Hi! Our warehouse customers keep asking for the same thing: a driverless pallet truck that loads and unloads trailers at the dock by itself, because they can't staff the night shift. I want it in the catalogue, at about 150 a year. It has to take 1,500 kg with the load's centre 600 mm from the fork face, carry the pallet at least 90 mm clear of the floor, get it up within 3 seconds and drive loaded at 6 km/h or more. One charge should last an 8-hour shift. Stay on 24 V with a 3 kW drive motor, since that's what their chargers and service people are set up for.

It enters Euro pallets (1,200 x 800 mm) from the short end: two openings, each 100 mm high and 227.5 mm wide, beside a 145 mm centre block. When pallets stand three abreast in a trailer, the last one has a gap of 880 mm, and the truck has to fit in there too. Keep it under 2.2 m long, under 2.2 m high for the doorways, and under 1,000 kg with its battery, so that it can go on a tail lift. Dock levellers slope by up to 10 %, get wet, and dip by 4 mm in places; it mustn't lose its drive there. People walk around it, so ISO 3691-4 applies. It has to notice them on every side, and they have to see its signals over a load stacked 1.5 m high.

We're a steel fabrication shop. Press tools don't pay at this volume, and our gantry mill can't reach down into a closed frame.

**Design reasoning**

**What 1,500 kg does to each end**

I measure from the drive wheel's axle. The load's centre lies at 1,109 mm and the fork rollers at 1,483 mm, or about 1,410 mm with the forks raised. I estimate the empty truck at 865 kg, with 700 kg of it on the drive end. Raised, the rollers carry 1,500 x 1,109/1,410 + 165 = 1,345 kg, which is 6.6 kN a fork. The drive end carries about 10 kN. The loaded truck weighs 23.2 kN.

**Fitting everything behind the forks**

1,200 mm forks leave less than 1,000 mm for the rest. I build two bodies. A drive frame holds wheel, hydraulics and electrics. A load frame, made of battery box and forks, rises as one piece. The battery stands above the fork roots, where the webs that hold the forks need the length anyway. Fixed in the drive frame, it would add its own 222 mm to a 1,993 mm truck and break the 2.2 m limit. The price is lifting 175 kg more each time.

**One wheel that drives, steers and keeps its grip**

Two fixed driven wheels, steered by their speed difference, would save the steering gear. But the fork rollers can't swivel either, so every turn would drag a laden axle sideways. One central drive wheel that steers by 90° each way avoids all but a slight drag of the paired rollers.

The 3 kW motor turns at 3,320 rpm through 20:1, so the 230 mm wheel runs at 2 m/s. A 10 % slope plus 2 % rolling resistance takes 23.2 x 0.12 = 2.8 kN, or 320 N m at the wheel; the drive peaks at 400. The spring-applied brake gives 32 x 20 = 640 N m, or 5.6 kN at the tyre, against the 2.3 kN that pulls the truck downhill.

To turn the wheel on the spot takes about 0.6 x 10 kN x 90 mm/4 = 135 N m, even if it carries the whole drive end. The 400 W steering motor delivers 230 N m through a 50:1 reducer and an 84:18 gear pair. The crossed roller ring is rated at 135 kN static.

A castor stands 251 mm to either side. Rigid castors would hold the drive wheel off the floor in a dip. So each rides on a spring preloaded to 0.75 kN, at 60 N/mm. In a 5 mm hollow the pair takes 2.1 of 6.9 kN, which leaves the empty truck's drive wheel roughly 4.8 kN. Then a stiff polyurethane buffer takes over and limits roll.

**Lifting both ends with one cylinder**

A cylinder at each end would need hoses in the forks and a way to keep them in step. I use one cylinder in the middle. Levers and upper links form a parallelogram that keeps the load frame upright. Cranks on the same torque tube push a rod through each fork, and the rods swing the rollers down.

About 1,940 kg rises, or 19 kN. On a 50 mm bore that is 97 bar, with the relief valve at 135. A pump of 6 l/min moves the ram at 51 mm/s, so the 125 mm take 2.5 s.

The rods work hardest as the lift starts: 6.3 kN x 123/34 = 23 kN each, or 23 x 135/97 = 32 kN at relief pressure. With both ends free to turn sideways, a rod of 20 x 34 mm would buckle at π² x 210,000 x 22,700/1,185² = 33 kN. So they are 25 mm thick, which moves buckling to about 33 x (25/20)³ = 64 kN. Only the first 100 mm from the crank's pin are milled down to 20, to pass between lever and crank. The rods hang up to 21 mm below the line between their pins, and at relief pressure the thrust bows them by about 9 mm more. That makes 32 kN x 30 mm = 960 N m, or about 240 MPa in S355 with the thrust itself. An eccentric pin at each crank sets its fork's end up or down, which takes up welding scatter.

**Forks for a 100 mm opening**

The forks' tops lie at 86 mm, so the rollers can be 85 mm at most. Two on a balance beam share each fork's load, at 3.3 kN apiece. Each fork is a 6 mm plate folded to 165 x 57 mm, with a 10 x 30 mm bar inside each leg. With the load taken as a point, the moment is 6.3 kN x 374 mm = 2.4 kN m. With the rod's reaction, that gives about 130 MPa in S355.

Webs carry the fork's root moment from the legs to the battery box. Beside the rollers only 2 mm of flat roof remains next to the inner bend, so those windows are milled after folding.

**Seeing people at floor level**

Scanners outside the 720 mm body would make it 720 + 2 x 84 = 888 mm wide, too much for the trailer gap. I hang two under the front corners of the deck, where they look out through a slot between 115 and 145 mm. Two flat ones sit in the fork tips. The slot's side walls follow the scanners' line of sight, yet the body still hides 4.6° along each flank.

A two-tube mast carries the lidar, and a light band at 1,844 to 1,881 mm. A 1.5 m load on raised forks ends at 1,711 mm.

**Making 150 a year without press tools**

The frames are S355 plate, laser-cut, folded and welded. The steering ring needs a milled seat, which the gantry couldn't reach in a finished frame. So I weld only a flat core, mill the seats in one set-up, and then screw on the bulkhead and front ribs. No weld comes near the seat afterwards.

The hood is formed from ABS sheet, with 45° screw pockets and wide corners so that it leaves its mould. The camera pods are printed in nylon. The fork tips, with pocket, slot and ramp in one piece, are investment cast. Most pivots are hardened 42CrMo4 pins of 20 mm in composite bushes.

Motors, gearbox, castors, cylinder, power pack, battery, sensors and controllers are bought.

**Leads between moving bodies, and the stop**

The battery leads cross between the bodies in a free loop that allows the lift. The traction motor's leads hang from above the steering axis, so steering only swings them. The tip scanners' leads lie in open channels on the forks' inner sides.

A stop acts twice: the safety controller takes the torque off both drives, and two relays drop the contactors, brake and lowering valve.

**Building and servicing**

The drive frame gets its castors, power electrics, drive unit, pump and electronics, then scanners, bumper and nose. The load frame gets its levers, rods and rollers. The two are pinned together, and battery, lid, console, mast, head and hood follow.

The hood comes off with four screws, once two snap-on caps are pulled. As the drive tyre wears, 2 mm shims come out above the castors. Rocker pins have puller threads, but the cable channel must come off first.

**Check against the brief**

- 1,500 kg at 600 mm: met on static stress in the forks and rods, at most 240 of the 345 MPa that S355 yields at in 25 mm plate, with the load central; levers and pins, the rods under a load well to one side, and weld fatigue, are to be worked out and tested.
- Pallet entry: met. 86 mm in 100; each fork with its channel spans 105 to 280 mm from the centreline, in an opening from 72.5 to 300.
- Floor clearance: met, 86 + 125 - 100 = 111 mm, less about 1.5 mm of bending, against 90.
- Lift time: met at rated flow, 2.5 of 3 s.
- Speed: met on the level, 7.2 km/h against 6.
- 10 % levellers: torque met at the drive's peak, so for short climbs. Grip needs a friction of 2.8/8.5 = 0.33, or about 0.4 with a tall load and the drive end uphill. A 4 mm dip there gives the castors 2 x 4 x 0.06 = 0.5 kN more and makes it 2.8/(7.1 - 0.5) = 0.42. Castor springs of twice the preload and rate would make it 0.6. Plain polyurethane is likely to slip there in the wet, driven or braked, so the drive wheel has a grooved wet-grip tyre, ordered to hold 0.5; it may wear faster. Downhill, that tyre brakes with 0.5 x 7.1 = 3.5 kN, of which the slope takes 2.3: about 4 m from 2 m/s, so the speed there has to be limited. Grip on wet steel and roll on the soft castor springs are to be tested. The bumper's foot needs 22 of its 39 mm. Lowered, the wheel housings clear the floor by only 8 mm, so the truck crosses edges with its forks raised.
- 4 mm dip: met by calculation with up to 1 mm of tyre wear, so the first shim has to come out by then. Beyond that the empty truck sits on its buffers and loses grip. Welding scatter and the tyre's flattening use up the same 1 mm, so each truck's castors have to be shimmed to measure. To be tested.
- 8-hour shift: to be tested. 12 kWh allows 1.5 kW on average, of which the electronics take up to 0.28.
- 24 V, 3 kW: met by motor and battery. But the cells are lithium-ion, which lead-acid chargers don't suit, so I have to ask which chargers the customers own.
- Size: met as drawn, 1,993 x 804 x 1,940 mm over screw heads; the scanners on the battery box's sides, 57 mm deep, make it about 720 + 2 x 57 = 834 mm wide. That leaves 23 mm a side in the trailer gap, and driving into it is to be tested.
- Mass: met by estimate, 865 of 1,000 kg.
- People on every side: missed by 4.6° along each flank. Under a raised pallet, its end blocks also limit the tip scanners to about 56° either side of straight back. Each side of the battery box needs a flat scanner too, set upright to watch down the flank and turned slightly outward to look past the pallet's side. Its field has to be worked out, above all between the pallets in the 880 mm gap, and so has its fit there.
- ISO 3691-4: missed while the flanks go unwatched. Performance levels, stopping and stability are to be worked out and tested, and so is keeping people out of a trailer, where they can't step aside.
- Signals over the load: the band clears it by 133 mm. Met for an eye at 1.6 m from about 1.2 m behind the load; missed nearer than that. For people there, the floor lamps under the head throw their spots past the load's sides, onto the floor about 0.4 m behind it and 1.3 m out to the left and right. Tilted 10° steeper, they would land beside the load. The floor straight behind lies in the load's shadow, so each fork tip needs a lamp to light it; none is drawn yet.
- Shop limits: met, with plate cut and folded, and the seats milled before the frame closes.
- Loading trailers by itself: not shown. Cameras, lidar and computers are drawn; finding and placing pallets with them is still to be proved.

A tall raised load is the other weak spot. I estimate that it tips at about 0.22 g, still to be tested, so the safety controller holds bends to 0.1 g. Across a 10 % leveller the slope adds another 0.1 g, so it must also bar turns there under load.

**It can still slip or overlook someone**

The scanners on the battery box's sides aren't drawn yet in the model that follows. They, the tip lamps and the open sums and tests, first of all on wet steel, hold up its release.

design.py (build123d, millimetres) builds the pieces and their assembly, and ends with product, the parts list, where each made piece names the folder of its shop programs. Its other words: bodies: what moves as one, the first standing still; joins: how the copies of a body hold; joints: a tree, each at 0 in the pose drawn; stops: copies that meet at the end of a range; loops: pins that close a linkage; couples: gears, screws, belts and cables; rolls: how it runs on the floor; springs: their two ends; cables: drawn only; order: each copy with the way it comes from, and how far; show: about six seconds of the product at work; along: threaded on before the wire is fixed; bends: pressed aside as the other moves; carries: the load of its use; yearly: how many are made in a year; spec: the ratings, loads, sizes and flows of such a product; drives: what moves each axis; tools: tool points with their payload; unit: two parts of one bought reducer or screw. Part 1 of 6:

FILE: design.py
"""Driverless low-lift pallet truck for 1500 kg. x runs from the steering axis to the fork tips; the right side is +y."""

import functools
import math

from build123d import *


X, Y, Z = Vector(1, 0, 0), Vector(0, 1, 0), Vector(0, 0, 1)
SIDES = (1, -1)

# Truck
NOSE_X, FORK_FACE_X, TIP_X, HALF_WIDTH, HEIGHT = -281, 509, 1709, 400, 1940
BODY_Y, BACK_X, LIFT = 360, 84, 125
WELD_GAP, SEAM, DRAFT = 0.2, 0.15, 1.5  # gaps at welds and at the trimmed rims of covers; draft of mouldings
CLEARANCE = {3: 3.4, 4: 4.5, 5: 5.5, 6: 6.6, 8: 9, 10: 11, 12: 13.5}
PLATE_BEND = 15  # outside radius of the bends in 6 mm S355
CLINCH = {4: (5.4, 7.9, 2), 5: (6.4, 8.7, 2), 6: (8.7, 11, 4)}  # self-clinching nuts: hole, body and its height
PITCH = {3: 0.5, 4: 0.7, 5: 0.8, 6: 1, 8: 1.25, 10: 1.5, 12: 1.75}

# Deck and the band under it
DECK_Z, DECK_T, DECK_R = 230, 10, 75
DECK_UNDER = DECK_Z - DECK_T
DECK_CHAMFER = ((30, HALF_WIDTH), (BACK_X, 368))
DECK_WELL_R, DECK_BAY, DECK_CABLE_AT, DECK_CABLE_HOLE = 140, (15, 197), (-160, 278), 24  # room for the drive unit and the lift levers
BAND_Z, BAND_T, BAND_X, BAND_Y = 145, 8, -278, 396
BAND_FRONT_END, BAND_SIDE_END, BAND_TAIL_Y = 324, -206, 364
BAND_MID = (BAND_Z + DECK_UNDER) / 2
CAMERA_NOTCH_Y, CAMERA_NOTCH_X, CAMERA_NOTCH_Z = 30, -208, 176
TONGUE_Y, TONGUE_Z = 60, (117, 168)
END_PLATE_Y, WING_Y, WING_X, WING_Z, WING_T = 354, 310, 168, 42, 10
LASHING_AT = (-12, 379)

# Cheeks and the frame between them
CHEEK_T, CHEEK_TOP, CHEEK_ROUND = 25, 930, 12
INNER_Y = BODY_Y - CHEEK_T
CHEEK_EDGE = [(-118, DECK_Z), (-118, 400, 1500), (-88, 660, 1200), (-42, 830, 500), (-2, CHEEK_TOP, 42), (BACK_X - 2, CHEEK_TOP, 20), (BACK_X - 2, DECK_Z)]
CHEEK_HOLE = 25
DRIVE_PLATE_Z, DRIVE_PLATE_T = 300, 25
DRIVE_PLATE_UNDER = DRIVE_PLATE_Z - DRIVE_PLATE_T
DRIVE_PLATE_HALF = [(-155, 255, 20), (-112, INNER_Y), (BACK_X, INNER_Y), (BACK_X, 205, 10), (160, 205, 10), (160, 60, 20), (198, 45, 10)]
DRIVE_BORE, RING_SEAT_DEPTH = 194, 8
FIXTURE_SPOTS = [(x, s * y) for s in SIDES for x, y in ((-70, 300), (110, 100))]  # the frame's core is held by these holes while its seats are milled
BULKHEAD_BOLT_YS, RIB_BOLT_XS = (220, 290), (-138, -116)  # bulkhead and front ribs are screwed to the drive plate, so that no weld comes near its finished seats
BEAM_X, BEAM_H = 135, 60
TOP_Z, TOP_T = 900, 20
TOP_UNDER = TOP_Z - TOP_T
TOP_WINDOW = (-95, 40, 140)
BULKHEAD_T, PORTAL_Y, PORTAL_Z, LINK_SLOT_Z = 20, 135, 740, (690, 815)
BULKHEAD_X = BACK_X - BULKHEAD_T
RIB_T, FRONT_RIB_Y, FRONT_RIB_X, CASTOR_RIB_X, CASTOR_RIB_Y = 10, 220, (-135, -105), (-105, 5), 196

# Bumper under the scan slot
BUMPER_T, BUMPER_R, BUMPER_Z = 5, 50, (39, 112)
BUMPER_TOP, BUMPER_FOOT = (-275, 392), (-224, 354)
BUMPER_TAIL_X, BUMPER_CAP_Y, BUMPER_CAP_SET = (28, 70), 366, 3.3
SLOT_Z, SLOT_FLOOR_T = 115, 5
SLOT_FLOOR_INSIDE = [(-165, 255, 30), (-120, 322, 20), (-72, 326, 40), (-35, 353, 40), (35, 353, 40), (68, 329), (73, 329)]  # clears the castors
SLOT_WALL_T, SLOT_POST_Y, SLOT_WALL_END, SLOT_PLATE, SLOT_WELL_R = 3, 66, (-228, 278), (120, 28), 58
SIDE_WALL_T, SIDE_WALL_BEND, SIDE_WALL_X, SIDE_WALL_FLANGE = 5, 13, -154, 324
SIDE_WALL_ARCH = (-46, 40, 120)  # the castor swings under it with its shims out and its spring closed
SLOT_MID = (SLOT_Z + BAND_Z) / 2

# Nose
NOSE_T, NOSE_LIP_Z, NOSE_TOP_Z, NOSE_KNEE_X, NOSE_END_X = 3, 255, 324, -140, -120
NOSE_SLOPE = math.degrees(math.atan2(NOSE_TOP_Z - NOSE_LIP_Z, NOSE_KNEE_X - BAND_X))
NOSE_INNER_Y, NOSE_CORNER_Y, NOSE_BEND_X, NOSE_BACK_X = 140, 266, -160, -181
SIDE_PLATE_T, SIDE_PLATE_X, SIDE_PLATE_TOP = 6, (-90, 48), 450
COVER_Y, COVER_LOW_Z, COVER_TAB, COVER_NOTCH, COVER_END_X = (161, 250), 208, (85, 196), (-204, 22, 38), -186
HOUSING_HALF, HOUSING_WALL, HOUSING_FLARE = [(-77, 34, 5), (-34, 35, 40), (-4, 49, 8), (12, 49, 20), (75, 28, 12)], 3, 24
NOSE_CAMERA_AT, NOSE_CAMERA_TILT, HOUSING_VENT_AT, HOUSING_VENT = (-246, 0, 238), 27, (-5, 12), 7

# Corner scanners
GUARD_AT, GUARD_T, GUARD_FACE, GUARD_FLANGE, GUARD_Z = (-246, 364), 3, 99, 32, (138, 214)
GUARD_WINDOW, GUARD_KEYS = (64, 180, 201), (27, 167)
GUARD_SCREW_RISE, GUARD_SCREW_RUN = 18, 20
SCANNER_SIZE, SCANNER_SETBACK, SCANNER_Z, SCANNER_HEAD = 84, 47, (142, 212), (82, 68, 104)

# Hood: height, front x and its half width, the step's x and y, shoulder x, corner size
HOOD_Z, HOOD_WALL, HOOD_BACK, HOOD_SHOULDER_Y, HOOD_BLEND = (305, 899), 4, (-5, 334), 326, 32
HOOD_ROWS = [(270, -211, 170, -211, 200, -211, 58), (388, -211, 170, -211, 200, -211, 58), (428, -208, 198, -166, 220, -156, 35), (718, -200, 198, -164, 220, -154, 35),
             (776, -262, 190, -159, 207, -150, 35), (930, -273, 202, -159, 204, -150, 35)]
HOOD_LOW_SCREW_Z, HOOD_TOP_SCREW_Y, HOOD_WASHER = 350, 288, (18, 1.6)
HOOD_POCKET, HOOD_POCKET_DEPTH, HOOD_POCKET_DRAFT = (20, 22), 3, 45
BADGE_T, BADGE_HALF = 1, [(168, 896, 8), (165, 843, 10), (96, 812, 4), (92, 793, 6)]

# Console
CONSOLE_WALL, CONSOLE_R, CONSOLE_EDGE = 3, 18, 7
CONSOLE_X, CONSOLE_Y, CONSOLE_DRAFT, CONSOLE_BACK_DRAFT = (-271, BACK_X), 205, 2.5, 4.5
PANEL_AT, PANEL_SLOPE = (-102, 0, 1112), 25
PANEL_SIZE, PANEL_T, BEZEL_T, BEZEL_RIM, BEZEL_ROUND = (346, 380), 3, 8, (22, 30), 3
PANEL_OPENING, PANEL_FRAME, PANEL_FRAME_T = (290, 316), (336, 370), 5
DISPLAY_X, DISPLAY_GLASS, DISPLAY_CASE = 48, (196, 304, 2), (180, 284, 32)
CONTROL_ROWS, CONTROL_YS, SOCKET_Y, CONTROL_D = (-124, -86), (-9, -59, -109), 110, 16
SHOULDER_Z, SHOULDER_WALL, SHOULDER_ROUND, SHOULDER_PULL, SHOULDER_WINDOW = 1022, 3, 4, 40, (224, 266, 924, 990)
SCREW_BLOCK, SCREW_BLOCK_XS, SCREW_BLOCK_PITCH, SHOULDER_PILOT = (50, 16, 12), (-112, 28), 34, 3.3
CONSOLE_SCREW_XS, CONSOLE_SCREW_Z = (-125, -45, 40), 924
SIDE_SOCKET_XS, SIDE_SOCKET_Z, SIDE_SOCKET_RECESS, SOCKET_HOLE = (-63, -19), 960, (26, 4), 16.5
SHOULDER_SEAM, CONSOLE_PLUG_AT, CONSOLE_PLUG_HOLE = 0.6, (10, 1047), 14
POD_CAMERA_AT, POD_TILT, POD_WALL = (-187, 272, 980), 24, 2.5
CAP_AT, CAP_D, CAP_T = (-210, 902), 78, 3
CAP_PEG_AT, CAP_PEG_HOLE, CAP_PEG_HEAD, CAP_PEG_WALL, CAP_BARB, CAP_SLIT = (18, 20), 10, (14, 1.5), 0.8, 0.35, 3
BRACKET_T, BRACKET_X, BRACKET_H = 8, (-145, 60), 40
DEPTH_CAMERA, CAMERA_SCREW_GAP, CAMERA_LEAD, CONSOLE_CABLE_WAY, CONSOLE_CABLE_HOLE = (124, 29, 26), 44, -45, (-114, 974), 30

# Mast
TUBE_D, TUBE_WALL, TUBE_BEND_R = 60, 4, 180
MAST_LEAN, MAST_X, MAST_FOOT_Y, FOOT_T = 12.7, 92, 260, 15
MAST_KNEE_Z, MAST_ELBOW, MAST_END = 1185, (186, 1615), (133, 1835)
FOOT_X, FOOT_HALF = (-132, -6), 40
BRIDGE_T, BRIDGE_X, BRIDGE_Z, BRIDGE_CABLE_AT, BRIDGE_SCREW_Y = 4, (68, 122), 1739, (106, -45), 85
STOP_Z, STOP_SEAT_Y, STOP_BOSS_D, STOP_WIRE_HOLE, STOP_SCREW_GAP = 1275, 283, 50, 18, 36
SLAM_CAMERA, SLAM_Z = (172, 31, 34), 1777

# Head
HEAD_Z, HEAD_SHELL_H, HEAD_WALL = (1826, 1899), 18, 3
HEAD_CORNERS = [(151, 0, 130), (0, 430, 48), (-151, 0, 130), (0, -430, 48)]
HEAD_PROFILE = [(0, 0), (1, 7), (3, 10.5), (7, 12.5), (28, HEAD_SHELL_H)]  # inset and rise, from the rim to the flat
HEAD_CARRIER_T, HEAD_CARRIER_INSET, HEAD_TUBE_HOLE, HEAD_CABLE_HOLE, LIDAR_CABLE_HOLE, SPACER_RING_D = 6, 29, 68, 14, 24, 16
HEAD_PLUG_X, HEAD_PLUG_HOLE = 6, 20  # its grommet passes the plug of the SLAM camera's lead
HEAD_SPACER_AT = [(-100, 0), (100, 0), (0, -292), (0, 292), *((x, y) for x in (-57, 57) for y in (-160, 160))]
LIDAR_PLATE_HALF, LIDAR_PLATE_T = [(75, 88, 60), (38, 200, 44)], 3
LIDAR_D, LIDAR_BASE, LIDAR_RIBS = 112, (126, 9), (4, 3.5)  # ribs: how many, and their pitch
LAMP_SIZE, LAMP_DROP, LAMP_AHEAD, LAMP_BELOW, LAMP_BOLT, LAMP_BASE = (74, 86, 86), 20, 26, 53, 8, 10.5
LAMP_TILT, SIDE_LAMP_AT, SIDE_LAMP_TILT, SIDE_LAMP_YAW = 30, (MAST_X, 266), 35, 35  # the side lamps' spots land behind the load, past its sides
LAMP_SEAM, LAMP_PAD, LAMP_DOME, LAMP_FOOT = 40, 22, (30, 32), (44, 4)
STRIP_SIZE, STRIP_START = (6, 14), 50
SIGNAL_BOARD, SIGNAL_BOARD_Y, BOARD_T, BOARD_R, BOARD_RISE, BOARD_HOLE_INSET = (56, 70), 212, 1.6, 3, 10, 5

# Drive unit
WHEEL_D, WHEEL_W, WHEEL_PCD, WHEEL_PILOT, WHEEL_DISC_Y = 230, 90, 80, 45, (-2, 10)
TYRE_GROOVES = (24, 4, 7)  # how many, their width and depth
AXLE_Z = WHEEL_D / 2
LAY_Y, HELICAL_RATIO, BEVEL_RATIO = 70, 3, 20 / 3
GEAR_HEAD_Z = (234, 272)
RING_BORE, RING_OD, RING_H, RING_RACE, RING_ROLLER, RING_INNER_PCD, RING_OUTER_PCD, RING_SINK = 115, 240, 28, 178, 11.2, 139, 217, 8.6
RING_Z, RING_SEAT = DRIVE_PLATE_Z - RING_SEAT_DEPTH, RING_OD + 0.1
GEAR_Z, GEAR_HUB, GEAR_W, GEAR_SPIGOT, GEAR_BORE, GEAR_RECESS = RING_Z + RING_H, (160, 3), 25, 3.5, 64, (160, 12)
NECK_GAP = 0.5  # between the ring gear's spigot and the gear case's neck, so that the case is always clamped by its shoulder to the steering ring
GEAR_TOP = GEAR_Z + GEAR_HUB[1] + GEAR_W
MODULE, GEAR_TEETH, PINION_TEETH, BACKLASH, STEER_ANGLE = 3, 84, 18, 0.2, 240
STEER_REACH, NECK_PCD = MODULE * (GEAR_TEETH + PINION_TEETH) / 2, 90
PINION_HUB, PINION_BORE, PINION_KEY, PINION_KEYWAY = (40, 20), 20, (6, 6, 32), (6.04, 12.8)
MOTOR_D, MOTOR_L, MOTOR_FLANGE, MOTOR_PCD, MOTOR_SHAFT = 164, 230, (200, 12), 182, 25
MOTOR_TOP = GEAR_TOP + MOTOR_L
BRAKE_D, BRAKE_L, BRAKE_PCD, BRAKE_FLANGE, BRAKE_DISC, BRAKE_RELEASE_PCD = 148, 63.9, 132, 9, 10, 104
ENCODER_D, ENCODER_L, ENCODER_PCD = 58, 30, 76
STEER_PLATE_Z, STEER_PLATE_T, STEER_POST_D = GEAR_TOP + 3, 10, 22
STEER_POSTS, POST_SEAT = [(6, -62), (62, 0), (6, 62)], (STEER_POST_D + 0.05, 4)
STEER_LIMIT, STEER_SECTOR, STEER_PLATE_R, STEER_STOP = 95, 40, 103, 10  # the stops lie 5 degrees beyond the steered range
TRACK_R, TRACK_SIZE, SENSOR_THREAD = 113, (10, 3), (8, 1)
SENSOR_SPOTS = [(MODULE * GEAR_TEETH / 2, -27), (TRACK_R, 31)]  # radius, and angle from the pinion: over the pitch circle and over the home track
STEER_MOTOR_D, STEER_MOTOR_L, STEER_FLANGE, STEER_BOLTS, STEER_PILOT = 80, 250, (88, 10), 70, 50
STEER_PILOT_BORE = STEER_PILOT + 0.03
CASTOR_Y, CASTOR_D, CASTOR_W, CASTOR_TRAIL, CASTOR_PLATE, CASTOR_BOLTS = 251, 140, 54, 25, (100, 8), 76
CASTOR_TRAVEL, CASTOR_POT, CASTOR_CUP, CASTOR_SPRING = 8, 82, (68, 60, 73), (58, 8, 80)  # cup: outside, bore, collar; spring: outside, wire, fitted length
CASTOR_BUFFER, CASTOR_SHIMS = (34, 30, 5), (3, 2)  # buffer: diameter, height, and the travel before it bears; shims: how many, and how thick
CASTOR_SEAT = DECK_UNDER - CASTOR_SHIMS[0] * CASTOR_SHIMS[1]

# Lift linkage, as (x, z) with the forks lowered
LINK_PIVOT, SHAFT = (25, 756), (205, 112)
LINK_RUN = (125, -LIFT / 2)  # links and levers swing evenly about the level
LEVER_PIVOT = (SHAFT[0] - LINK_RUN[0], SHAFT[1] - LINK_RUN[1])
LINK_END = (LINK_PIVOT[0] + LINK_RUN[0], LINK_PIVOT[1] + LINK_RUN[1])
CRANK_PIN, ROD_PIN, ROCKER_PIVOT = (158, 81), (1343, 65), (1360, 31)
ROLLER_D, ROLLER_W, ROLLER_Y, ROLLER_GAP = 85, 65, 190, 90
BOGIE = (1483, ROLLER_D / 2)
ROD_LENGTH = math.dist(CRANK_PIN, ROD_PIN)
ROD_T, ROD_NECK = 25, 100  # a push rod's thickness, and how far from its crank pin it is milled thinner, to pass between lever and crank
ECCENTRIC, ADJUSTER_DS, ADJUSTER_HEX = 2.4, (25, 15), (19, 10)  # each rod's eccentric pin sets its fork's end 8 up or down
ADJUSTER_AT = (CRANK_PIN[0], CRANK_PIN[1] - ECCENTRIC)
KEEPER_T, KEEPER_R, KEEPER_STEP, KEEPER_LEAN = 5, 36, 20, 30
LINK_T, LUG_T, CRANK_T, SIDE_PLAY, PIN_PLAY = 20, 15, 10, 1, 0.04
LEVER_Y, LINK_Y = ROLLER_Y - LINK_T - SIDE_PLAY, 304
LINK_GRIP = LINK_T + 2 * (SIDE_PLAY + LUG_T)
PIN_D, BUSH_OD, BIG_PIN_D, BIG_BUSH_OD, BOGIE_PIN_D, BOGIE_BUSH_OD = 20, 23, 25, 28, 16, 18
PIN_HEAD, PIN_TAIL, GROOVE_W, GROOVE_D, CIRCLIP_T, SPRING_PIN = 4, 4, 1.3, 19, 1.2, (4, 30)
LINK_LAND, LINK_PRESS = 6, 0.03  # a tight land under the head keeps a link pin still in its lugs, so that the bush takes the wear
PULLER, SET_GROOVE, REAR_PIN_GRIP, LOCKING_LUG_TOP = (8, 24), (7, PIN_D - 3), 10, 24  # thread and depth for a pin's puller; width and root of a set screw's groove
TORQUE_TUBE_D, TORQUE_TUBE_BORE, TORQUE_TUBE_HALF, SHAFT_PIN_L, SHAFT_BUSH_SEAT, SHAFT_BOSS = 60, 26, 212, 72, 28, (50, 20)
SLEEVE_D, SLEEVE_HALF, ARM_T, BOGIE_T, SHIM_T = 32, 41.5, 12, 8, 1
BOGIE_Y, BOGIE_H = ROLLER_W / 2 + SHIM_T, 38
LINK_SHIM_T, HUB_SHIM_T, BOGIE_SHIM_T, LINK_FLOAT = 2, 2, 1.5, 0.2  # each shim is picked to leave this float in its welded clevis, and so takes up its own thickness either way
ARM_Y = BOGIE_Y + BOGIE_T + BOGIE_SHIM_T + LINK_FLOAT
BOGIE_FLANGE, BOGIE_PCD, BOGIE_PIN_SET = (44, 4.5), 30, 2.5  # a bogie pin's flange and screws, and the room between its end and the rollers
BOGIE_SWING, BOGIE_STOP, BOGIE_STOP_LOBE, DOWEL_PRESS = (-90, 8), (12, 20), 12, 0.018
ARM_LOBE, ARM_WAIST, SPRING_PIN_TILT = 16, (1408, 122, 60), 16
BEARING_OD, BEARING_W, BEARING_SHOULDER, BEARING_PRESS = 47, 14, 28.6, 0.014  # 6204 in a seat of N7
CYLINDER_X, CYLINDER_LUG, CYLINDER_CLOSED, CYLINDER_BORE, CYLINDER_ROD, CYLINDER_OD = 165, 45, 330, 50, 30, 60
CYLINDER_Z = DRIVE_PLATE_Z + CYLINDER_LUG
PACK_AT, PACK_BLOCK, PACK_VALVE = (205, 500), (130, 120, 50), (32, 36, 196)  # valve: diameter, length and y

# Battery box
BOX_T, BOX_X, BOX_LOW_Z, BOX_TOP, BOX_KINK = 6, 98, 149, (918, 884), (293, 906)  # the top edge falls gently as far as the kink, and then faster
BOX_FRONT_Z, PARTITION_X, PARTITION_TOP, FLOOR_Z, FLOOR_T = 772, CYLINDER_X + CYLINDER_LUG, 850, 275, 15
BOX_BACK = FORK_FACE_X - BOX_T
SKIRT_X, SKIRT_LOW_Z, SKIRT_STEP, SKIRT_HOLE = 153, 36, (213, 52), 16
WEB_Y, WEB_T, WEB_NOSE_R = TORQUE_TUBE_HALF + SIDE_PLAY, 20, 40
WEB_LAND, WEB_SLOPE, WEB_BLEND = 20, 30, 40  # the nose's lower edge rises to the fork's top this far before the fork, at this angle and with this radius
ROOT_WEB_X, ROOT_WEB_Z, ROOT_WEB_STEP = 275, 38, (420, 68)
BATTERY_SIZE, BATTERY_EAR_Y = (222, 690, 585), 250
PALLET_CAMERA_Z, PALLET_CAMERA_X = 800, FORK_FACE_X - 3
LID_WALL, LID_H, LID_DRAFT, LID_ROUND = 3, 34, 10, 8
LID_RIM, LID_FIELD = [(2, 13, 20), (25, 26, 20)], (34, 20, 30)  # inset, rise and radius of the bevelled sides; the raised field's inset at the sides and the far end, and its draft
LID_VENT_X, LID_VENT = 268, (120, 6)
FINGER_Y, FINGER_NOTCH = 200, (110, 22)  # under the lid's far rim
LID_SLOPE = math.degrees(math.atan2(BOX_TOP[0] - BOX_KINK[1], BOX_KINK[0] - BOX_X))
HINGE_AT, HINGE_Y, HANDLE_AT, HANDLE_SIZE = (97, 956), 290, (142, 240), (96, 28, 9)

# Forks
FORK_Z, FORK_H, FORK_W, FORK_Y, FORK_T, FORK_X = 86, 57, 165, 280, 6, 265
FORK_INNER = FORK_Y - FORK_W
FORK_BAR_T, FORK_BAR_Z, FORK_BAR_SET = 10, (34, 64), 10
HOUSING_X, HOUSING_LOW, RAMP_X = (1283, 1514), 8, 1180
ROD_WINDOW, ROLLER_WINDOW, WINDOW_HALF = (1332, 1388), (1400, 1450, 42), 58
BOSS_X, BOSS_Z, BOSS_TS = 1289, (14, 70), (6, 20)  # inner and outer
BOSS_YS = (FORK_INNER + FORK_T + BOSS_TS[0], FORK_Y - FORK_T - BOSS_TS[1])
HUB_YS = (BOSS_YS[0] + HUB_SHIM_T + LINK_FLOAT, BOSS_YS[1] - HUB_SHIM_T - LINK_FLOAT)
DUCT_SIZE = (10, 36, 3)  # a channel that is open toward the fork, so that the scanner's lead is laid in with its plugs on
DUCT_Z, DUCT_X = FORK_Z - FORK_H + DUCT_SIZE[1] / 2, (FORK_FACE_X - 40, HOUSING_X[1] - WELD_GAP)
DUCT_SCREW_XS, DUCT_BOSS_D = (490, 930), 10
TIP_SIDE_T = 3
TIP_INNER = FORK_INNER - DUCT_SIZE[0] + TIP_SIDE_T
TIP_NOSE = [(1605, TIP_INNER, 30), (TIP_X, 138, 25), (TIP_X, 247, 25), (1590, FORK_Y, 30)]
TIP_RECESS, TIP_RAMP, TIP_SLOT, TIP_FLOOR, TIP_ROUND = (1573, 36), (1650, 27), (1625, 31, 48), 8, 4
TIP_POCKET = [(1586, 122, 5), (1603, 122, 20), (1682, 144, 6), (1682, 174, 6), (1695, 184, 6), (1695, 237, 14), (1598, 263, 5), (1596, 248, 5), (1586, 246, 4)]
TIP_COVER, TIP_COVER_T = [(1552, 116, 5), (1606, 116, 20), (1700, 143, 18), (1700, 242, 18), (1600, 270, 20), (1578, 270, 5), (1578, 150, 8), (1552, 140, 5)], 4
TIP_COVER_SCREWS, TIP_SCANNER_AT, TIP_SCANNER_BOLTS = [(1563, 127), (1689, 167), (1588, 257)], (1638, 193), 64
TIP_SIDE_XS, TIP_SIDE_ZS, TIP_CABLE_WAY = (1537, 1579), (27, 62), (1598, 37, 54)

# Electrics: width, height and depth of each unit, and its (y, z)
RACK_T, RACK_Y, RACK_Z = 6, 230, (430, 720)  # the main fuse and the contactors lie open above the plate, and the steering gear below it
RACK_X, RACK_WAYS, RACK_SLOT = FRONT_RIB_X[0] - RACK_T, (408, 570), (380, 22)  # the leads pass under the plate and through its slot
RACK_UNITS = {"Safety controller": ((220, 80, 50), (90, 676)), "Vehicle controller": ((140, 80, 50), (-100, 676)),
              "Ethernet switch": ((100, 80, 50), (-37, 514)), "Converter": ((120, 80, 40), (-150, 514))}
BULKHEAD_UNITS = {"Traction inverter": ((176, 200, 60), (-238, 480)), "Steering controller": ((120, 70, 60), (-197, 660)), "Main contactor": ((110, 60, 65), (-196, 810)),
                  "Main fuse": ((100, 36, 36), (-76, 800)), "Battery plug": ((140, 60, 36), (55, 800)), "Pump contactor": ((90, 60, 64), (196, 830)),
                  "Steering fuse": ((70, 36, 36), (-294, 640))}
VISION_SIZE, VISION_X = (260, 120, 52), -162  # it lies on the top plate, under the panel
PLUG_SIZE, PLUG_PITCH, PLUG_ROWS, TERMINAL_SIZE, TERMINAL_PITCH = (15, 45), 22, (14, 36), (14, 8), 18  # M12 plugs, and power terminals
M12_LEADS = {  # what each unit's sockets lead to, in their order
    "Vision computer": ("left socket 1", "left socket 2", "left pod", "service 2", "button", "service 1", "switch", "nose camera", "supply", "display",
                        "Ethernet 1", "Ethernet 2", "lidar", "SLAM camera", "pallet camera", "right pod", "right socket 2", "right socket 1"),
    "Safety controller": ("right stop", "right scanner", "right tip", "left tip", "supply", "steering sensor", "home sensor", "encoder", "inverter", "steering", "end switch 1", "end switch 2",
                          "switch", "selector", "reset", "left scanner", "left stop"),
    "Vehicle controller": ("right head", "supply", "coils", "switch", "battery", "inverter", "steering", "left head"),
    "Ethernet switch": ("supply", "safety", "vision", "vehicle")}
LEADS = M12_LEADS | {
    "Converter": ("out +", "out -", "key", "+", "-"), "Traction inverter": ("CAN", "sensor", "+", "-", "W", "V", "U", "torque off"), "Steering controller": ("U", "V", "W", "-", "+"),
    "Main contactor": ("in", "pump", "drives", "coil"), "Main fuse": ("key", "in", "logic", "out"), "Battery plug": ("pump -", "pilot", "battery +", "battery -", "-", "+"),
    "Pump contactor": ("coil", "motor", "in"), "Steering fuse": ("out", "in")}
REAR_LEADS = {"Traction inverter": ("key",), "Steering controller": ("key", "encoder", "CAN", "torque off")}  # a second row of terminals
CAMERA_SOCKET, ANGLED_PLUG, PLUG_HOLE = (12, 10), (20, 32), PLUG_SIZE[0] + 1  # M12 x 1 and its length; height and length of an angled plug's leg; the hole that its nut stands in
CLAMP_AT, CLAMP_SIZE, CLAMP_ZS, CLAMP_ROWS = (-44, -165), (40, 20, 72), (846, 833, 820), ((-5, (11, 11, 11)), (7, (4, 5, 5)))  # each row's x from the middle, and its cables
STOP_BOARD, STOP_BOARD_SPOT, STOP_PLUG_Y, STOP_BOARD_POST = (196, 80), (114, 514), -31, (0, 2)  # a fifth post stands among the fuses
STOP_BOARD_PLUGS = {"supply": -78, "vision": -58, "switch": -42, "safety": -22, "vehicle": 4, "main coil": 26, "pump coil": 47, "brake": 66.5, "valve": 81}
SIGNAL_BOARD_PLUGS = {"supply": (0, -26), "side lamp": (-16, 20), "front lamp": (16, 20), "strip": (0, 20)}


def sin(degrees):
    return math.sin(math.radians(degrees))


def cos(degrees):
    return math.cos(math.radians(degrees))


def tan(degrees):
    return math.tan(math.radians(degrees))


def level(z):
    """The plane (x, y) at height z."""
    return Plane.XY.offset(z)


def along(y):
    """The plane (x, z) at y."""
    return Plane.XZ.offset(-y)


def across(x):
    """The plane (y, z) at x."""
    return Plane.YZ.offset(x)


def at(point, way=Z, x=None):
    """A place whose z axis points that way."""
    return Location(Plane(Vector(point), x_dir=x, z_dir=way))


def pivot(point, y):
    return Vector(point[0], y, point[1])


def grid(length, width):
    return [(u * length / 2, v * width / 2) for u in SIDES for v in SIDES]


def circle_of(diameter, count, start=0):
    return [(diameter / 2 * cos(start + 360 * k / count), diameter / 2 * sin(start + 360 * k / count)) for k in range(count)]


def both_halves(half, index=1):
    """A half outline and its mirror image in that coordinate."""
    return half + [tuple(-v if k == index else v for k, v in enumerate(p)) for p in half[::-1]]


def path(points, radii, closed=False):
    """Straight edges through the points, with round corners."""
    corners = []
    for k, (p, r) in enumerate(zip(points, radii)):
        if r:
            back, on = (points[k - 1] - p).normalized(), (points[(k + 1) % len(points)] - p).normalized()
            half = back.get_angle(on) / 2
            corners.append((p + back * (r / tan(half)), p + (back + on).normalized() * (r / sin(half) - r), p + on * (r / tan(half))))
        else:
            corners.append((p,))
    edges = []
    for k, corner in enumerate(corners):
        if len(corner) == 3:
            edges.append(Edge.make_three_point_arc(*corner))
        if closed or k + 1 < len(corners):
            edges.append(Edge.make_line(corner[-1], corners[(k + 1) % len(corners)][0]))
    return edges


def outline(points, plane=Plane.XY):
    """A sketch through corners (u, v) or (u, v, radius)."""
    return Face(Wire(path([plane.from_local_coords(p[:2]) for p in points], [p[2] if len(p) > 2 else 0 for p in points], True)))


def rectangle(u0, u1, v0, v1, plane=Plane.XY, radius=0):
    return outline([(u0, v0, radius), (u1, v0, radius), (u1, v1, radius), (u0, v1, radius)], plane)


def centred(length, width, plane=Plane.XY, radius=0):
    return rectangle(-length / 2, length / 2, -width / 2, width / 2, plane, radius)


def disc(diameter, plane=Plane.XY, centre=(0, 0)):
    return Face(Wire.make_circle(diameter / 2, plane.shift_origin(plane.from_local_coords(centre))))


def hull(circles, plane=Plane.XY):
    """The sketch of a lever: arcs about (u, v, radius), counter-clockwise, and the tangents between them."""
    sides = [math.degrees(math.atan2(b[1] - a[1], b[0] - a[0]) - math.acos((a[2] - b[2]) / math.dist(a[:2], b[:2]))) for a, b in zip(circles, circles[1:] + circles[:1])]
    rim = lambda c, angle: plane.from_local_coords((c[0] + c[2] * cos(angle), c[1] + c[2] * sin(angle)))
    edges = []
    for k, c in enumerate(circles):
        edges.append(Edge.make_three_point_arc(rim(c, sides[k - 1]), rim(c, sides[k - 1] + (sides[k] - sides[k - 1]) % 360 / 2), rim(c, sides[k])))
        edges.append(Edge.make_line(rim(c, sides[k]), rim(circles[(k + 1) % len(circles)], sides[k])))
    return Face(Wire(edges))


def slot(length, width, plane=Plane.XY, centre=(0, 0)):
    return hull([(centre[0] + s * (length - width) / 2, centre[1], width / 2) for s in SIDES], plane)


def shifted(points, by, closed=True):
    """Corners moved to the left of their line (into a counter-clockwise outline); their radii follow."""
    spots, moved = [Vector(*p[:2]) for p in points], []
    for k, p in enumerate(spots):
        ways = [(b - a).normalized() for a, b, there in ((spots[k - 1], p, closed or k > 0), (p, spots[(k + 1) % len(spots)], closed or k + 1 < len(spots))) if there]
        left, right = Z.cross(ways[0]), Z.cross(ways[-1])
        q = p + (left + right) * (by / (1 + left.dot(right)))
        radius = points[k][2] - math.copysign(1, ways[0].cross(ways[-1]).Z) * by if len(points[k]) > 2 else 0
        moved.append((q.X, q.Y, radius))
    return moved


def folded(points, thickness, plane=Plane.XY):
    """The section of bent sheet: one face runs through the corners, and the metal lies to the left."""
    return outline(points + shifted(points, thickness, False)[::-1], plane)


def holes(places, diameter, depth, start=0):
    """Holes from places whose z axis points out of the work."""
    add([place * Solid.make_cylinder(diameter / 2, depth - start, level(-depth)) for place in places], mode=Mode.SUBTRACT)


def countersunk(places, size, depth):
    """Seats for ISO 10642 heads."""
    holes(places, CLEARANCE[size], depth)
    add([place * Solid.make_cone(size / 2, 1.12 * size, 0.62 * size, level(-0.62 * size)) for place in places], mode=Mode.SUBTRACT)


def lathe(profile, axis=Axis.Z):
    """Revolves corners (radius, length) about z or y."""
    revolve(outline(profile, Plane.XZ if axis == Axis.Z else Plane.XY), axis)


def mirrored(shape):
    with BuildPart() as part:
        add(shape.mirror(Plane.XZ))
    return part.part


def hood_guide(z, back=HOOD_BACK[0]):
    """The corners that the hood's skin is drawn round at that height, from the left edge to the right one."""
    def corners(front, half, step_x, step_y, shoulder, corner):
        a, b, c, d = Vector(front, half, z), Vector(step_x, step_y, z), Vector(shoulder, HOOD_SHOULDER_Y, z), Vector(*HOOD_BACK, z)
        toward = lambda p, q, run, most=0.45: p + (q - p).normalized() * min(run, most * (q - p).length)
        return [Vector(front, half - 50, z), a, toward(a, b, 45), toward(b, a, 22), b, toward(b, c, 22), toward(c, b, 2 * corner, 0.7), c, toward(c, d, 2 * corner, 1), d + (d - c) * ((back - d.X) / (d - c).X)]
    low, high = next((a, b) for a, b in zip(HOOD_ROWS, HOOD_ROWS[1:]) if z <= b[0] or b is HOOD_ROWS[-1])
    half = [p + (q - p) * ((z - low[0]) / (high[0] - low[0])) for p, q in zip(corners(*low[1:]), corners(*high[1:]))]
    return [Vector(p.X, -p.Y, z) for p in half[::-1]] + half


def blends(points):
    """The three control points of each parabola that rounds a corner, from the middle of one leg to the middle of the next."""
    joints = [points[0], *((p + q) / 2 for p, q in zip(points[1:-2], points[2:-1])), points[-1]]
    return list(zip(joints, points[1:-1], joints[1:]))


def hood_spot(y, z):
    """The place on the hood's front at (y, z), with its z axis square to the skin."""
    def skin(height):
        curve = Edge.make_bezier(*next(blend for blend in blends(hood_guide(height)) if blend[2].Y >= y))
        point = Vector(curve.find_intersection_points(Axis((0, y, height), X))[0])
        return point, curve.tangent_at(point)
    (point, way), (above, _) = skin(z), skin(z + 1)
    return at(point, (above - point).cross(way), way)


def mast_point(z):
    """The right tube's centre line."""
    (elbow_y, elbow_z), (end_y, end_z) = MAST_ELBOW, MAST_END
    if z > elbow_z:
        return Vector(MAST_X, elbow_y + (end_y - elbow_y) * (z - elbow_z) / (end_z - elbow_z), z)
    return Vector(MAST_X - (elbow_z - z) * tan(MAST_LEAN), MAST_FOOT_Y + (elbow_y - MAST_FOOT_Y) * max(z - MAST_KNEE_Z, 0) / (elbow_z - MAST_KNEE_Z), z)


# Planes and places that several pieces share
MAST_LINE = [mast_point(z) for z in (TOP_Z + FOOT_T / 2, MAST_KNEE_Z, MAST_ELBOW[1], MAST_END[1])]
NOSE_PLANE = Plane((BAND_X, 0, NOSE_LIP_Z), (cos(NOSE_SLOPE), 0, sin(NOSE_SLOPE)), (-sin(NOSE_SLOPE), 0, cos(NOSE_SLOPE)))
PANEL_PLANE = Plane(PANEL_AT, (cos(PANEL_SLOPE), 0, sin(PANEL_SLOPE)), (-sin(PANEL_SLOPE), 0, cos(PANEL_SLOPE)))
FLANKS = [Plane((0, s * CONSOLE_Y, TOP_Z), X, (0, s * cos(CONSOLE_DRAFT), sin(CONSOLE_DRAFT))) for s in SIDES]
PANEL, HEAD, LID = Location(PANEL_PLANE), Pos(MAST_X, 0, 0), Pos(BOX_X, 0, BOX_TOP[0]) * Rot(0, LID_SLOPE, 0)
STEER = Rot(0, 0, STEER_ANGLE) * Pos(STEER_REACH, 0, 0)
PINION = STEER * Rot(0, 0, 180 / PINION_TEETH)
CORNERS = [Pos(GUARD_AT[0], s * GUARD_AT[1], 0) * Rot(0, 0, s * 135) for s in SIDES]
DECK_CABLE_HOLES = [Pos(DECK_CABLE_AT[0], s * DECK_CABLE_AT[1], DECK_Z) for s in SIDES]
CASTORS = [Pos(0, s * CASTOR_Y, 0) for s in SIDES]
FORKS = [Pos(0, s * ROLLER_Y, 0) for s in SIDES]
RODS = [at(pivot(CRANK_PIN, s * ROLLER_Y), (pivot(ROD_PIN, 0) - pivot(CRANK_PIN, 0)).cross(Y), pivot(ROD_PIN, 0) - pivot(CRANK_PIN, 0)) for s in SIDES]
ROLLERS = [at(pivot((BOGIE[0] + u * ROLLER_GAP / 2, BOGIE[1]), s * ROLLER_Y), Y, X) for s in SIDES for u in (-1, 1)]
SPRING_PIN_WAY = Vector(-cos(SPRING_PIN_TILT), 0, -sin(SPRING_PIN_TILT))
POD_CAMERAS = [at((POD_CAMERA_AT[0], s * POD_CAMERA_AT[1], POD_CAMERA_AT[2]), (-cos(45) * cos(POD_TILT), s * sin(45) * cos(POD_TILT), -sin(POD_TILT)),
                  (-cos(45) * sin(POD_TILT), s * sin(45) * sin(POD_TILT), cos(POD_TILT))) for s in SIDES]
NOSE_CAMERA = at(NOSE_CAMERA_AT, (-cos(NOSE_CAMERA_TILT), 0, sin(NOSE_CAMERA_TILT)), (sin(NOSE_CAMERA_TILT), 0, cos(NOSE_CAMERA_TILT)))
PALLET_CAMERA = at((PALLET_CAMERA_X, 0, PALLET_CAMERA_Z), X, -Z)
DEPTH_CAMERAS = [*POD_CAMERAS, NOSE_CAMERA * Rot(0, 0, 180), PALLET_CAMERA]  # the last two have their sockets uppermost
SLAM = at((BRIDGE_X[0] - SLAM_CAMERA[2], 0, SLAM_Z), -X, Y)
STOPS = [at((mast_point(STOP_Z).X, s * STOP_SEAT_Y, STOP_Z), Y * s, Z) for s in SIDES]
LAMP_SEATS = [Pos(MAST_X + 2, 0, BRIDGE_Z) * Rot(0, 0, 180), *(Pos(SIDE_LAMP_AT[0], s * SIDE_LAMP_AT[1], HEAD_Z[0]) * Rot(0, 0, s * SIDE_LAMP_YAW) for s in SIDES)]
LAMPS = [seat * Pos(0, 0, -LAMP_DROP) * Rot(0, tilt, 0) for seat, tilt in zip(LAMP_SEATS, (LAMP_TILT, SIDE_LAMP_TILT, SIDE_LAMP_TILT))]
UNITS = {name: at((x, *spot), -X, -Y) for x, units in ((RACK_X, RACK_UNITS), (BULKHEAD_X, BULKHEAD_UNITS)) for name, (_, spot) in units.items()} | {"Vision computer": at((VISION_X, 0, TOP_Z), Z, Y)}
UNIT_SIZES = {name: size for name, (size, _) in (RACK_UNITS | BULKHEAD_UNITS).items()} | {"Vision computer": VISION_SIZE}
CARRIER_TOP = HEAD_Z[0] + HEAD_WALL + HEAD_CARRIER_T
SIGNAL_BOARDS = [HEAD * Rot(0, 0, turn) * Pos(0, SIGNAL_BOARD_Y, CARRIER_TOP + BOARD_RISE) for turn in (0, 180)]
STOP_BOARD_AT = at((RACK_X - BOARD_RISE, *STOP_BOARD_SPOT), -X, -Y)
CONTROLS = [PANEL * Pos(x, y, PANEL_T) for x in CONTROL_ROWS for y in (*CONTROL_YS, SOCKET_Y)]
SIDE_SOCKETS = [at((x, s * (HOOD_BACK[1] - SIDE_SOCKET_RECESS[1]), SIDE_SOCKET_Z), Y * s, X) for s in SIDES for x in SIDE_SOCKET_XS]
LINK_PINS = [at(pivot(p, s * (y + LINK_GRIP / 2)), Y * s, X) for p, y in ((LEVER_PIVOT, LEVER_Y), (LINK_PIVOT, LINK_Y)) for s in SIDES]
LINK_PINS += [at((CYLINDER_X, -LINK_GRIP / 2, z), -Y, X) for z in (CYLINDER_Z, CYLINDER_Z + CYLINDER_CLOSED)]
ADJUSTERS = [at(pivot(ADJUSTER_AT, s * (LEVER_Y - LINK_T / 2)), Y * s, Z) for s in SIDES]
KEEPERS = [adjuster * Rot(0, 0, -s * KEEPER_LEAN) for adjuster, s in zip(ADJUSTERS, SIDES)]
SENSOR_HOLES = [Pos(radius * cos(angle) - STEER_REACH, radius * sin(angle), STEER_PLATE_Z + STEER_PLATE_T) for radius, angle in SENSOR_SPOTS]


def on_flank(side, x, z):
    return at((x, side * (CONSOLE_Y - (z - TOP_Z) * tan(CONSOLE_DRAFT)), z), FLANKS[SIDES.index(side)].z_dir, X)


def unit_holes(size):
    """Fixing holes in the flanges of an electric unit: four, or two in a small one."""
    return [Pos(u, v, 3) for u, v in (grid(size[0] - 14, size[1] - 24) if size[1] >= 100 else [(s * (size[0] - 14) / 2, 0) for s in SIDES])]


def sockets(name):
    """Where each lead leaves an electric unit's lower side: the ends of M12 plugs, zigzag in two rows, or terminals in rows."""
    (_, height, depth), middle = UNIT_SIZES[name], (len(LEADS[name]) - 1) / 2
    if name in M12_LEADS:
        return {lead: at((PLUG_PITCH / 2 * (k - middle), -height / 2 - PLUG_SIZE[1], PLUG_ROWS[k % 2]), -Y) for k, lead in enumerate(LEADS[name])}
    return {lead: at((TERMINAL_PITCH * (k - (len(row) - 1) / 2), -height / 2, depth / 2 - TERMINAL_PITCH * n), -Y)
            for n, row in enumerate((LEADS[name], REAR_LEADS.get(name, ()))) for k, lead in enumerate(row)}


def board_holes(size, *posts):
    return [Pos(u, v, 0) for u, v in (*grid(size[0] - 2 * BOARD_HOLE_INSET, size[1] - 2 * BOARD_HOLE_INSET), *posts)]


# Screws: each place is the middle of the face that bears, and the shank points down its z axis
GUARD_HOLES = [Pos(0, s * GUARD_FACE / 2, BAND_MID + u * GUARD_SCREW_RISE) * Rot(0, 0, s * 45) * at((0, s * GUARD_SCREW_RUN, 0), X) for s in SIDES for u in SIDES]
GUARD_SCREWS = [corner * hole for corner in CORNERS for hole in GUARD_HOLES]
BRACKET_HOLES = [Pos(-15, s * 35, DECK_Z) for s in SIDES]
BRACKET_SCREWS = [corner * hole for corner in CORNERS for hole in BRACKET_HOLES]
SCANNER_HOLES = [Pos(-SCANNER_SETBACK, s * 22, DECK_UNDER) for s in SIDES]
LASHING_SCREWS = [Pos(LASHING_AT[0], s * LASHING_AT[1], DECK_Z) for s in SIDES]
CASTOR_HOLES = [at((u, v, CASTOR_SEAT - CASTOR_PLATE[1]), -Z) for u, v in grid(CASTOR_BOLTS, CASTOR_BOLTS)]
CASTOR_SCREWS = [castor * hole for castor in CASTORS for hole in CASTOR_HOLES]
POST_SCREWS = [at((BAND_X + BAND_T - 2 * SLOT_WALL_T, s * 40, SLOT_MID), -X) for s in SIDES]
BUMPER_SCREWS = [at((BACK_X, s * 333, SLOT_MID), X) for s in SIDES]
CHEEK_SCREWS = [at((x, s * (BODY_Y + SIDE_PLATE_T), z), Y * s) for s in SIDES for x, z in ((18, 420), (-57, 340), (18, 260))]
COVER_TOP_SCREWS = [Location(NOSE_PLANE) * Pos(48, s * 169, NOSE_T) for s in SIDES]
COVER_FRONT_SCREWS = [at((NOSE_X, s * 64, 207), -X) for s in SIDES]
HOUSING_SCREWS = [Location(NOSE_PLANE) * Pos(14, s * 42, NOSE_T + HOUSING_WALL) for s in SIDES]
CAMERA_HOLES = [at((s * CAMERA_SCREW_GAP / 2, 0, -DEPTH_CAMERA[2] - 3), -Z) for s in SIDES]

SLAM_SCREWS = [at((BRIDGE_X[0] + BRIDGE_T, s * 50, SLAM_Z), X) for s in SIDES]
HOOD_LOW_SCREWS = [hood_spot(s * FRONT_RIB_Y, HOOD_LOW_SCREW_Z) * Pos(0, 0, -HOOD_POCKET_DEPTH) for s in SIDES]
HOOD_TOP_SCREWS = [hood_spot(s * HOOD_TOP_SCREW_Y, TOP_Z - TOP_T / 2) * Pos(0, 0, -HOOD_POCKET_DEPTH) for s in SIDES]
CONSOLE_SCREWS = [on_flank(s, x, CONSOLE_SCREW_Z) for s in SIDES for x in CONSOLE_SCREW_XS]
BLOCK_Z = SHOULDER_Z - SHOULDER_WALL - SCREW_BLOCK[2]
SCREW_BLOCKS = [Pos(on_flank(s, x, BLOCK_Z).position + Z * SCREW_BLOCK[2]) * Rot(0, 0, 90 - 90 * s) for s in SIDES for x in SCREW_BLOCK_XS]
BLOCK_HOLES = [SCREW_BLOCKS[0].inverse() * on_flank(1, SCREW_BLOCK_XS[0] + u * SCREW_BLOCK_PITCH / 2, BLOCK_Z + SCREW_BLOCK[2] / 2) * at((0, 0, -CONSOLE_WALL), -Z) for u in SIDES]
SHOULDER_SCREWS = [block * hole for block in SCREW_BLOCKS for hole in BLOCK_HOLES]
BEZEL_HOLES = [Pos(x, y, PANEL_T + BEZEL_T) for x, y in [(s * 160, y) for s in SIDES for y in (-140, 0, 140)] + [(x, s * 176) for s in SIDES for x in (-80, 80)]]
FOOT_HOLES = [at((x, y, TOP_UNDER), -Z) for x, y in ((-116, 0), (-20, -24), (-20, 24))]
FOOT_SCREWS = [Pos(0, s * MAST_FOOT_Y, 0) * hole for s in SIDES for hole in FOOT_HOLES]
STOP_HOLES = [Pos(s * STOP_SCREW_GAP / 2, 0, 4) for s in SIDES]
HEAD_SCREWS = [Pos(8 + u, v, CARRIER_TOP) for u, v in grid(24, 140)]
SHELL_SCREWS = [at((u, v, HEAD_Z[0]), -Z) for u, v in grid(94, 176)]
BRIDGE_SCREWS = [at((MAST_X, s * BRIDGE_SCREW_Y, BRIDGE_Z), -Z) for s in SIDES]
SPACERS = [Pos(x, y, CARRIER_TOP) for x, y in HEAD_SPACER_AT]
LIDAR_PLATE_SCREWS = [Pos(u, v, HEAD_Z[1] + LIDAR_PLATE_T) for u, v in grid(104, 220)]
LIDAR_SCREWS = [at((u, v, HEAD_Z[1] - HEAD_WALL), -Z) for u, v in grid(64, 64)]
LAMP_SCREWS = [seat * Pos(0, 0, rise) for seat, rise in zip(LAMP_SEATS, (BRIDGE_T, CARRIER_TOP - HEAD_Z[0], CARRIER_TOP - HEAD_Z[0]))]
RING_SCREWS = [Pos(x, y, GEAR_Z - RING_SINK) for x, y in circle_of(RING_OUTER_PCD, 12)]
FIXTURE_HOLES = [Pos(x, y, DRIVE_PLATE_Z) for x, y in FIXTURE_SPOTS]
BULKHEAD_BOLTS = [at((BULKHEAD_X + BULKHEAD_T / 2, s * y, DRIVE_PLATE_UNDER), -Z) for s in SIDES for y in BULKHEAD_BOLT_YS]
RIB_BOLTS = [at((x, s * FRONT_RIB_Y, DRIVE_PLATE_UNDER), -Z) for s in SIDES for x in RIB_BOLT_XS]
GEAR_SCREWS = [Pos(x, y, GEAR_TOP - GEAR_RECESS[1]) for x, y in circle_of(RING_INNER_PCD, 12) + circle_of(NECK_PCD, 6)]
WHEEL_BOLTS = [at((x, WHEEL_DISC_Y[0], AXLE_Z + z), -Y) for x, z in circle_of(WHEEL_PCD, 5, 90)]
MOTOR_SCREWS = [Pos(x, y, GEAR_TOP + MOTOR_FLANGE[1]) for x, y in circle_of(MOTOR_PCD, 4, 45)]
STOP_ANGLE = STEER_SECTOR + math.degrees(math.asin(0.8 * STEER_STOP / TRACK_R)) + STEER_LIMIT  # each head meets an edge of the steering plate
STEER_STOPS = [Rot(0, 0, STEER_ANGLE - s * STOP_ANGLE) * Pos(TRACK_R, 0, GEAR_TOP) for s in SIDES]
BRAKE_SCREWS = [Pos(x, y, MOTOR_TOP + BRAKE_L) for x, y in circle_of(BRAKE_PCD, 3, 90)]
ENCODER_SCREWS = [Pos(x, y, MOTOR_TOP + BRAKE_L + 3) for x, y in circle_of(ENCODER_PCD, 2, 90)]
STEER_POST_SCREWS = [Pos(x, y, STEER_PLATE_Z + STEER_PLATE_T) for x, y in STEER_POSTS]
STEER_MOTOR_SCREWS = [Pos(u, v, STEER_PLATE_Z + STEER_PLATE_T + STEER_FLANGE[1]) for u, v in grid(STEER_BOLTS, STEER_BOLTS)]
PINION_SCREW = at((PINION_BORE / 2 + 2.5 + 8, 0, GEAR_TOP - GEAR_W - PINION_HUB[1] / 2), X)
PACK_SCREWS = [at((BULKHEAD_X - PACK_BLOCK[0], PACK_AT[0] + s * 41, PACK_AT[1]), -X) for s in SIDES]
CLAMP_SCREWS = [Pos(CLAMP_AT[0] + s * 12, CLAMP_AT[1], TOP_Z) for s in SIDES]
RACK_SCREWS = [at((RACK_X, s * FRONT_RIB_Y, z), -X) for s in SIDES for z in (450, 575, 700)]
RACK_UNIT_SCREWS = [UNITS[name] * hole for name in RACK_UNITS for hole in unit_holes(UNIT_SIZES[name])]
VISION_SCREWS = [UNITS["Vision computer"] * hole for hole in unit_holes(VISION_SIZE)]
BULKHEAD_UNIT_SCREWS = [UNITS[name] * hole for name in BULKHEAD_UNITS for hole in unit_holes(UNIT_SIZES[name])]
SIGNAL_STANDOFFS = [board * Pos(0, 0, -BOARD_RISE) * hole for board in SIGNAL_BOARDS for hole in board_holes(SIGNAL_BOARD)]
STOP_STANDOFFS = [STOP_BOARD_AT * Pos(0, 0, -BOARD_RISE) * hole for hole in board_holes(STOP_BOARD, STOP_BOARD_POST)]
BATTERY_SCREWS = [Pos(PARTITION_X + FLOOR_T / 2, s * BATTERY_EAR_Y, PARTITION_TOP + 6) for s in SIDES]
SHAFT_SCREW = at(pivot((SHAFT[0], SHAFT[1] - BIG_PIN_D / 2 + 2 - 16), WEB_Y + WEB_T + SHAFT_BOSS[1] / 2), -Z)
ROCKER_GROOVE = (FORK_W - FORK_T - BOSS_TS[1] / 2, *SET_GROOVE)
ROCKER_SCREW = at(pivot((ROCKER_PIVOT[0], ROCKER_PIVOT[1] - ROCKER_GROOVE[2] / 2 - 8), FORK_INNER + ROCKER_GROOVE[0]), -Z)
LOCKING_SCREW = Pos(LINK_END[0] - PARTITION_X, 0, SET_GROOVE[1] / 2 + 12)
BOGIE_BOLTS = circle_of(BOGIE_PCD, 4, 45)
BOGIE_HOLES = [Pos(x, y, BOGIE_FLANGE[1]) for x, y in BOGIE_BOLTS]
BOGIE_THREADS = [at(pivot((BOGIE[0] + x, BOGIE[1] + z), ARM_T / 2), Y) for x, z in BOGIE_BOLTS]
KEEPER_SCREWS = [keeper * at((KEEPER_R, 0, -KEEPER_T), -Z) for keeper in KEEPERS]
KEEPER_HOLE = Pos(0, -LEVER_Y, 0) * KEEPER_SCREWS[0]
TIP_COVER_HOLES = [Pos(x, y, FORK_Z) for x, y in TIP_COVER_SCREWS]
TIP_SCANNER_HOLES = [Pos(*TIP_SCANNER_AT, FORK_Z) * Pos(u, v, 0) for u, v in grid(TIP_SCANNER_BOLTS, TIP_SCANNER_BOLTS)]
TIP_SIDE_HOLES = [at((x, TIP_INNER - TIP_SIDE_T, z), -Y) for x in TIP_SIDE_XS for z in TIP_SIDE_ZS]
DUCT_HOLES = [at((x, 0, 0), -Z) for x in DUCT_SCREW_XS]
HINGE_BOX_HOLES = [at((BOX_X - 3, u * 12, BOX_TOP[0] - 10), -X) for u in SIDES]
HINGE_LID_HOLES = [Pos(24, u * 12, LID_H + 3) for u in SIDES]
HINGES = [Pos(0, s * HINGE_Y, 0) for s in SIDES]
HANDLE_SCREWS = [at((HANDLE_AT[0] + s * 36, HANDLE_AT[1], LID_H - LID_WALL), -Z) for s in SIDES]


def on_both_sides(places):
    """Places on the right, and then their mirror images on the left."""
    flip = lambda v: Vector(v.X, -v.Y, v.Z)
    return places + [at(flip(p.position), flip(p.z_axis.direction)) for p in places]


# Drive frame


def make_deck():
    half = [(CAMERA_NOTCH_X, CAMERA_NOTCH_Y), (BAND_X, CAMERA_NOTCH_Y), (BAND_X, COVER_Y[0] + 1), (NOSE_X, COVER_Y[0] + 1), (NOSE_X, HALF_WIDTH, DECK_R), *DECK_CHAMFER,
            (BACK_X, DECK_BAY[1]), (*DECK_BAY, 5)]
    with BuildPart() as deck:
        extrude(outline(both_halves(half), level(DECK_UNDER)), DECK_T, Z)
        holes([Pos(0, 0, DECK_Z)], 2 * DECK_WELL_R, DECK_T)
        holes(DECK_CABLE_HOLES, DECK_CABLE_HOLE, DECK_T)  # scanner cables
        countersunk(BRACKET_SCREWS, 6, DECK_T)
        holes(LASHING_SCREWS, 10, DECK_T)
        holes([castor * Pos(0, 0, DECK_Z) for castor in CASTORS], CASTOR_POT + 2, DECK_T)
        holes(CASTOR_SCREWS, 10, DECK_Z - CASTOR_SEAT + CASTOR_PLATE[1])
    return deck.part


def make_front_band():
    half = [(BAND_FRONT_END, BAND_Z), (BAND_FRONT_END, DECK_UNDER), (CAMERA_NOTCH_Y, DECK_UNDER), (CAMERA_NOTCH_Y, CAMERA_NOTCH_Z)]
    with BuildPart() as band:
        extrude(outline(both_halves(half, 0), across(BAND_X)), BAND_T, X)
        holes(GUARD_SCREWS + COVER_FRONT_SCREWS, 5, GUARD_T + BAND_T)
    return band.part


def make_side_band():
    line = [(BACK_X - 1, BAND_TAIL_Y), (DECK_CHAMFER[0][0] - 1, BAND_Y, 2 * BAND_T), (BAND_SIDE_END, BAND_Y)]
    with BuildPart() as band:
        extrude(folded(line, BAND_T, level(BAND_Z)), DECK_UNDER - BAND_Z, Z)
        holes(GUARD_SCREWS, 5, GUARD_T + BAND_T + 1)
    return band.part


def make_tongue():  # carries the bumper's front
    with BuildPart() as tongue:
        extrude(rectangle(-TONGUE_Y, TONGUE_Y, *TONGUE_Z, across(BAND_X + BAND_T), 4), BAND_T, X)
        holes(POST_SCREWS, 6, 2 * SLOT_WALL_T + BAND_T)
    return tongue.part


def make_end_plate():
    with BuildPart() as plate:
        extrude(outline([(WING_Y + 15, WING_Z), (END_PLATE_Y - 10, WING_Z), (END_PLATE_Y, SLOT_Z), (END_PLATE_Y, DECK_UNDER), (WING_Y, DECK_UNDER), (WING_Y, SLOT_MID), (WING_Y + 15, SLOT_Z - 10, 10)], across(BACK_X)), WING_T, -X)
        holes(BUMPER_SCREWS, CLEARANCE[6], WING_T)
    return plate.part


def make_wing():
    with BuildPart() as wing:
        extrude(outline([(BACK_X, WING_Z), (WING_X, WING_Z, 10), (WING_X, DECK_UNDER, 10), (BACK_X, DECK_UNDER)], along(-WING_T / 2)), WING_T, Y)
    return wing.part


@functools.cache
def make_right_cheek():
    with BuildPart() as cheek:
        extrude(outline(CHEEK_EDGE, along(INNER_Y)), CHEEK_T, Y)
        fillet(cheek.faces().sort_by(Axis.Y)[-1].edges().filter_by(lambda e: e.center().Z > DECK_Z + 1), CHEEK_ROUND)
        holes([at(pivot(LINK_PIVOT, BODY_Y), Y)], CHEEK_HOLE, CHEEK_T)
        holes(CHEEK_SCREWS, 8, SIDE_PLATE_T + CHEEK_T)
    return cheek.part


def make_left_cheek():
    return mirrored(make_right_cheek())
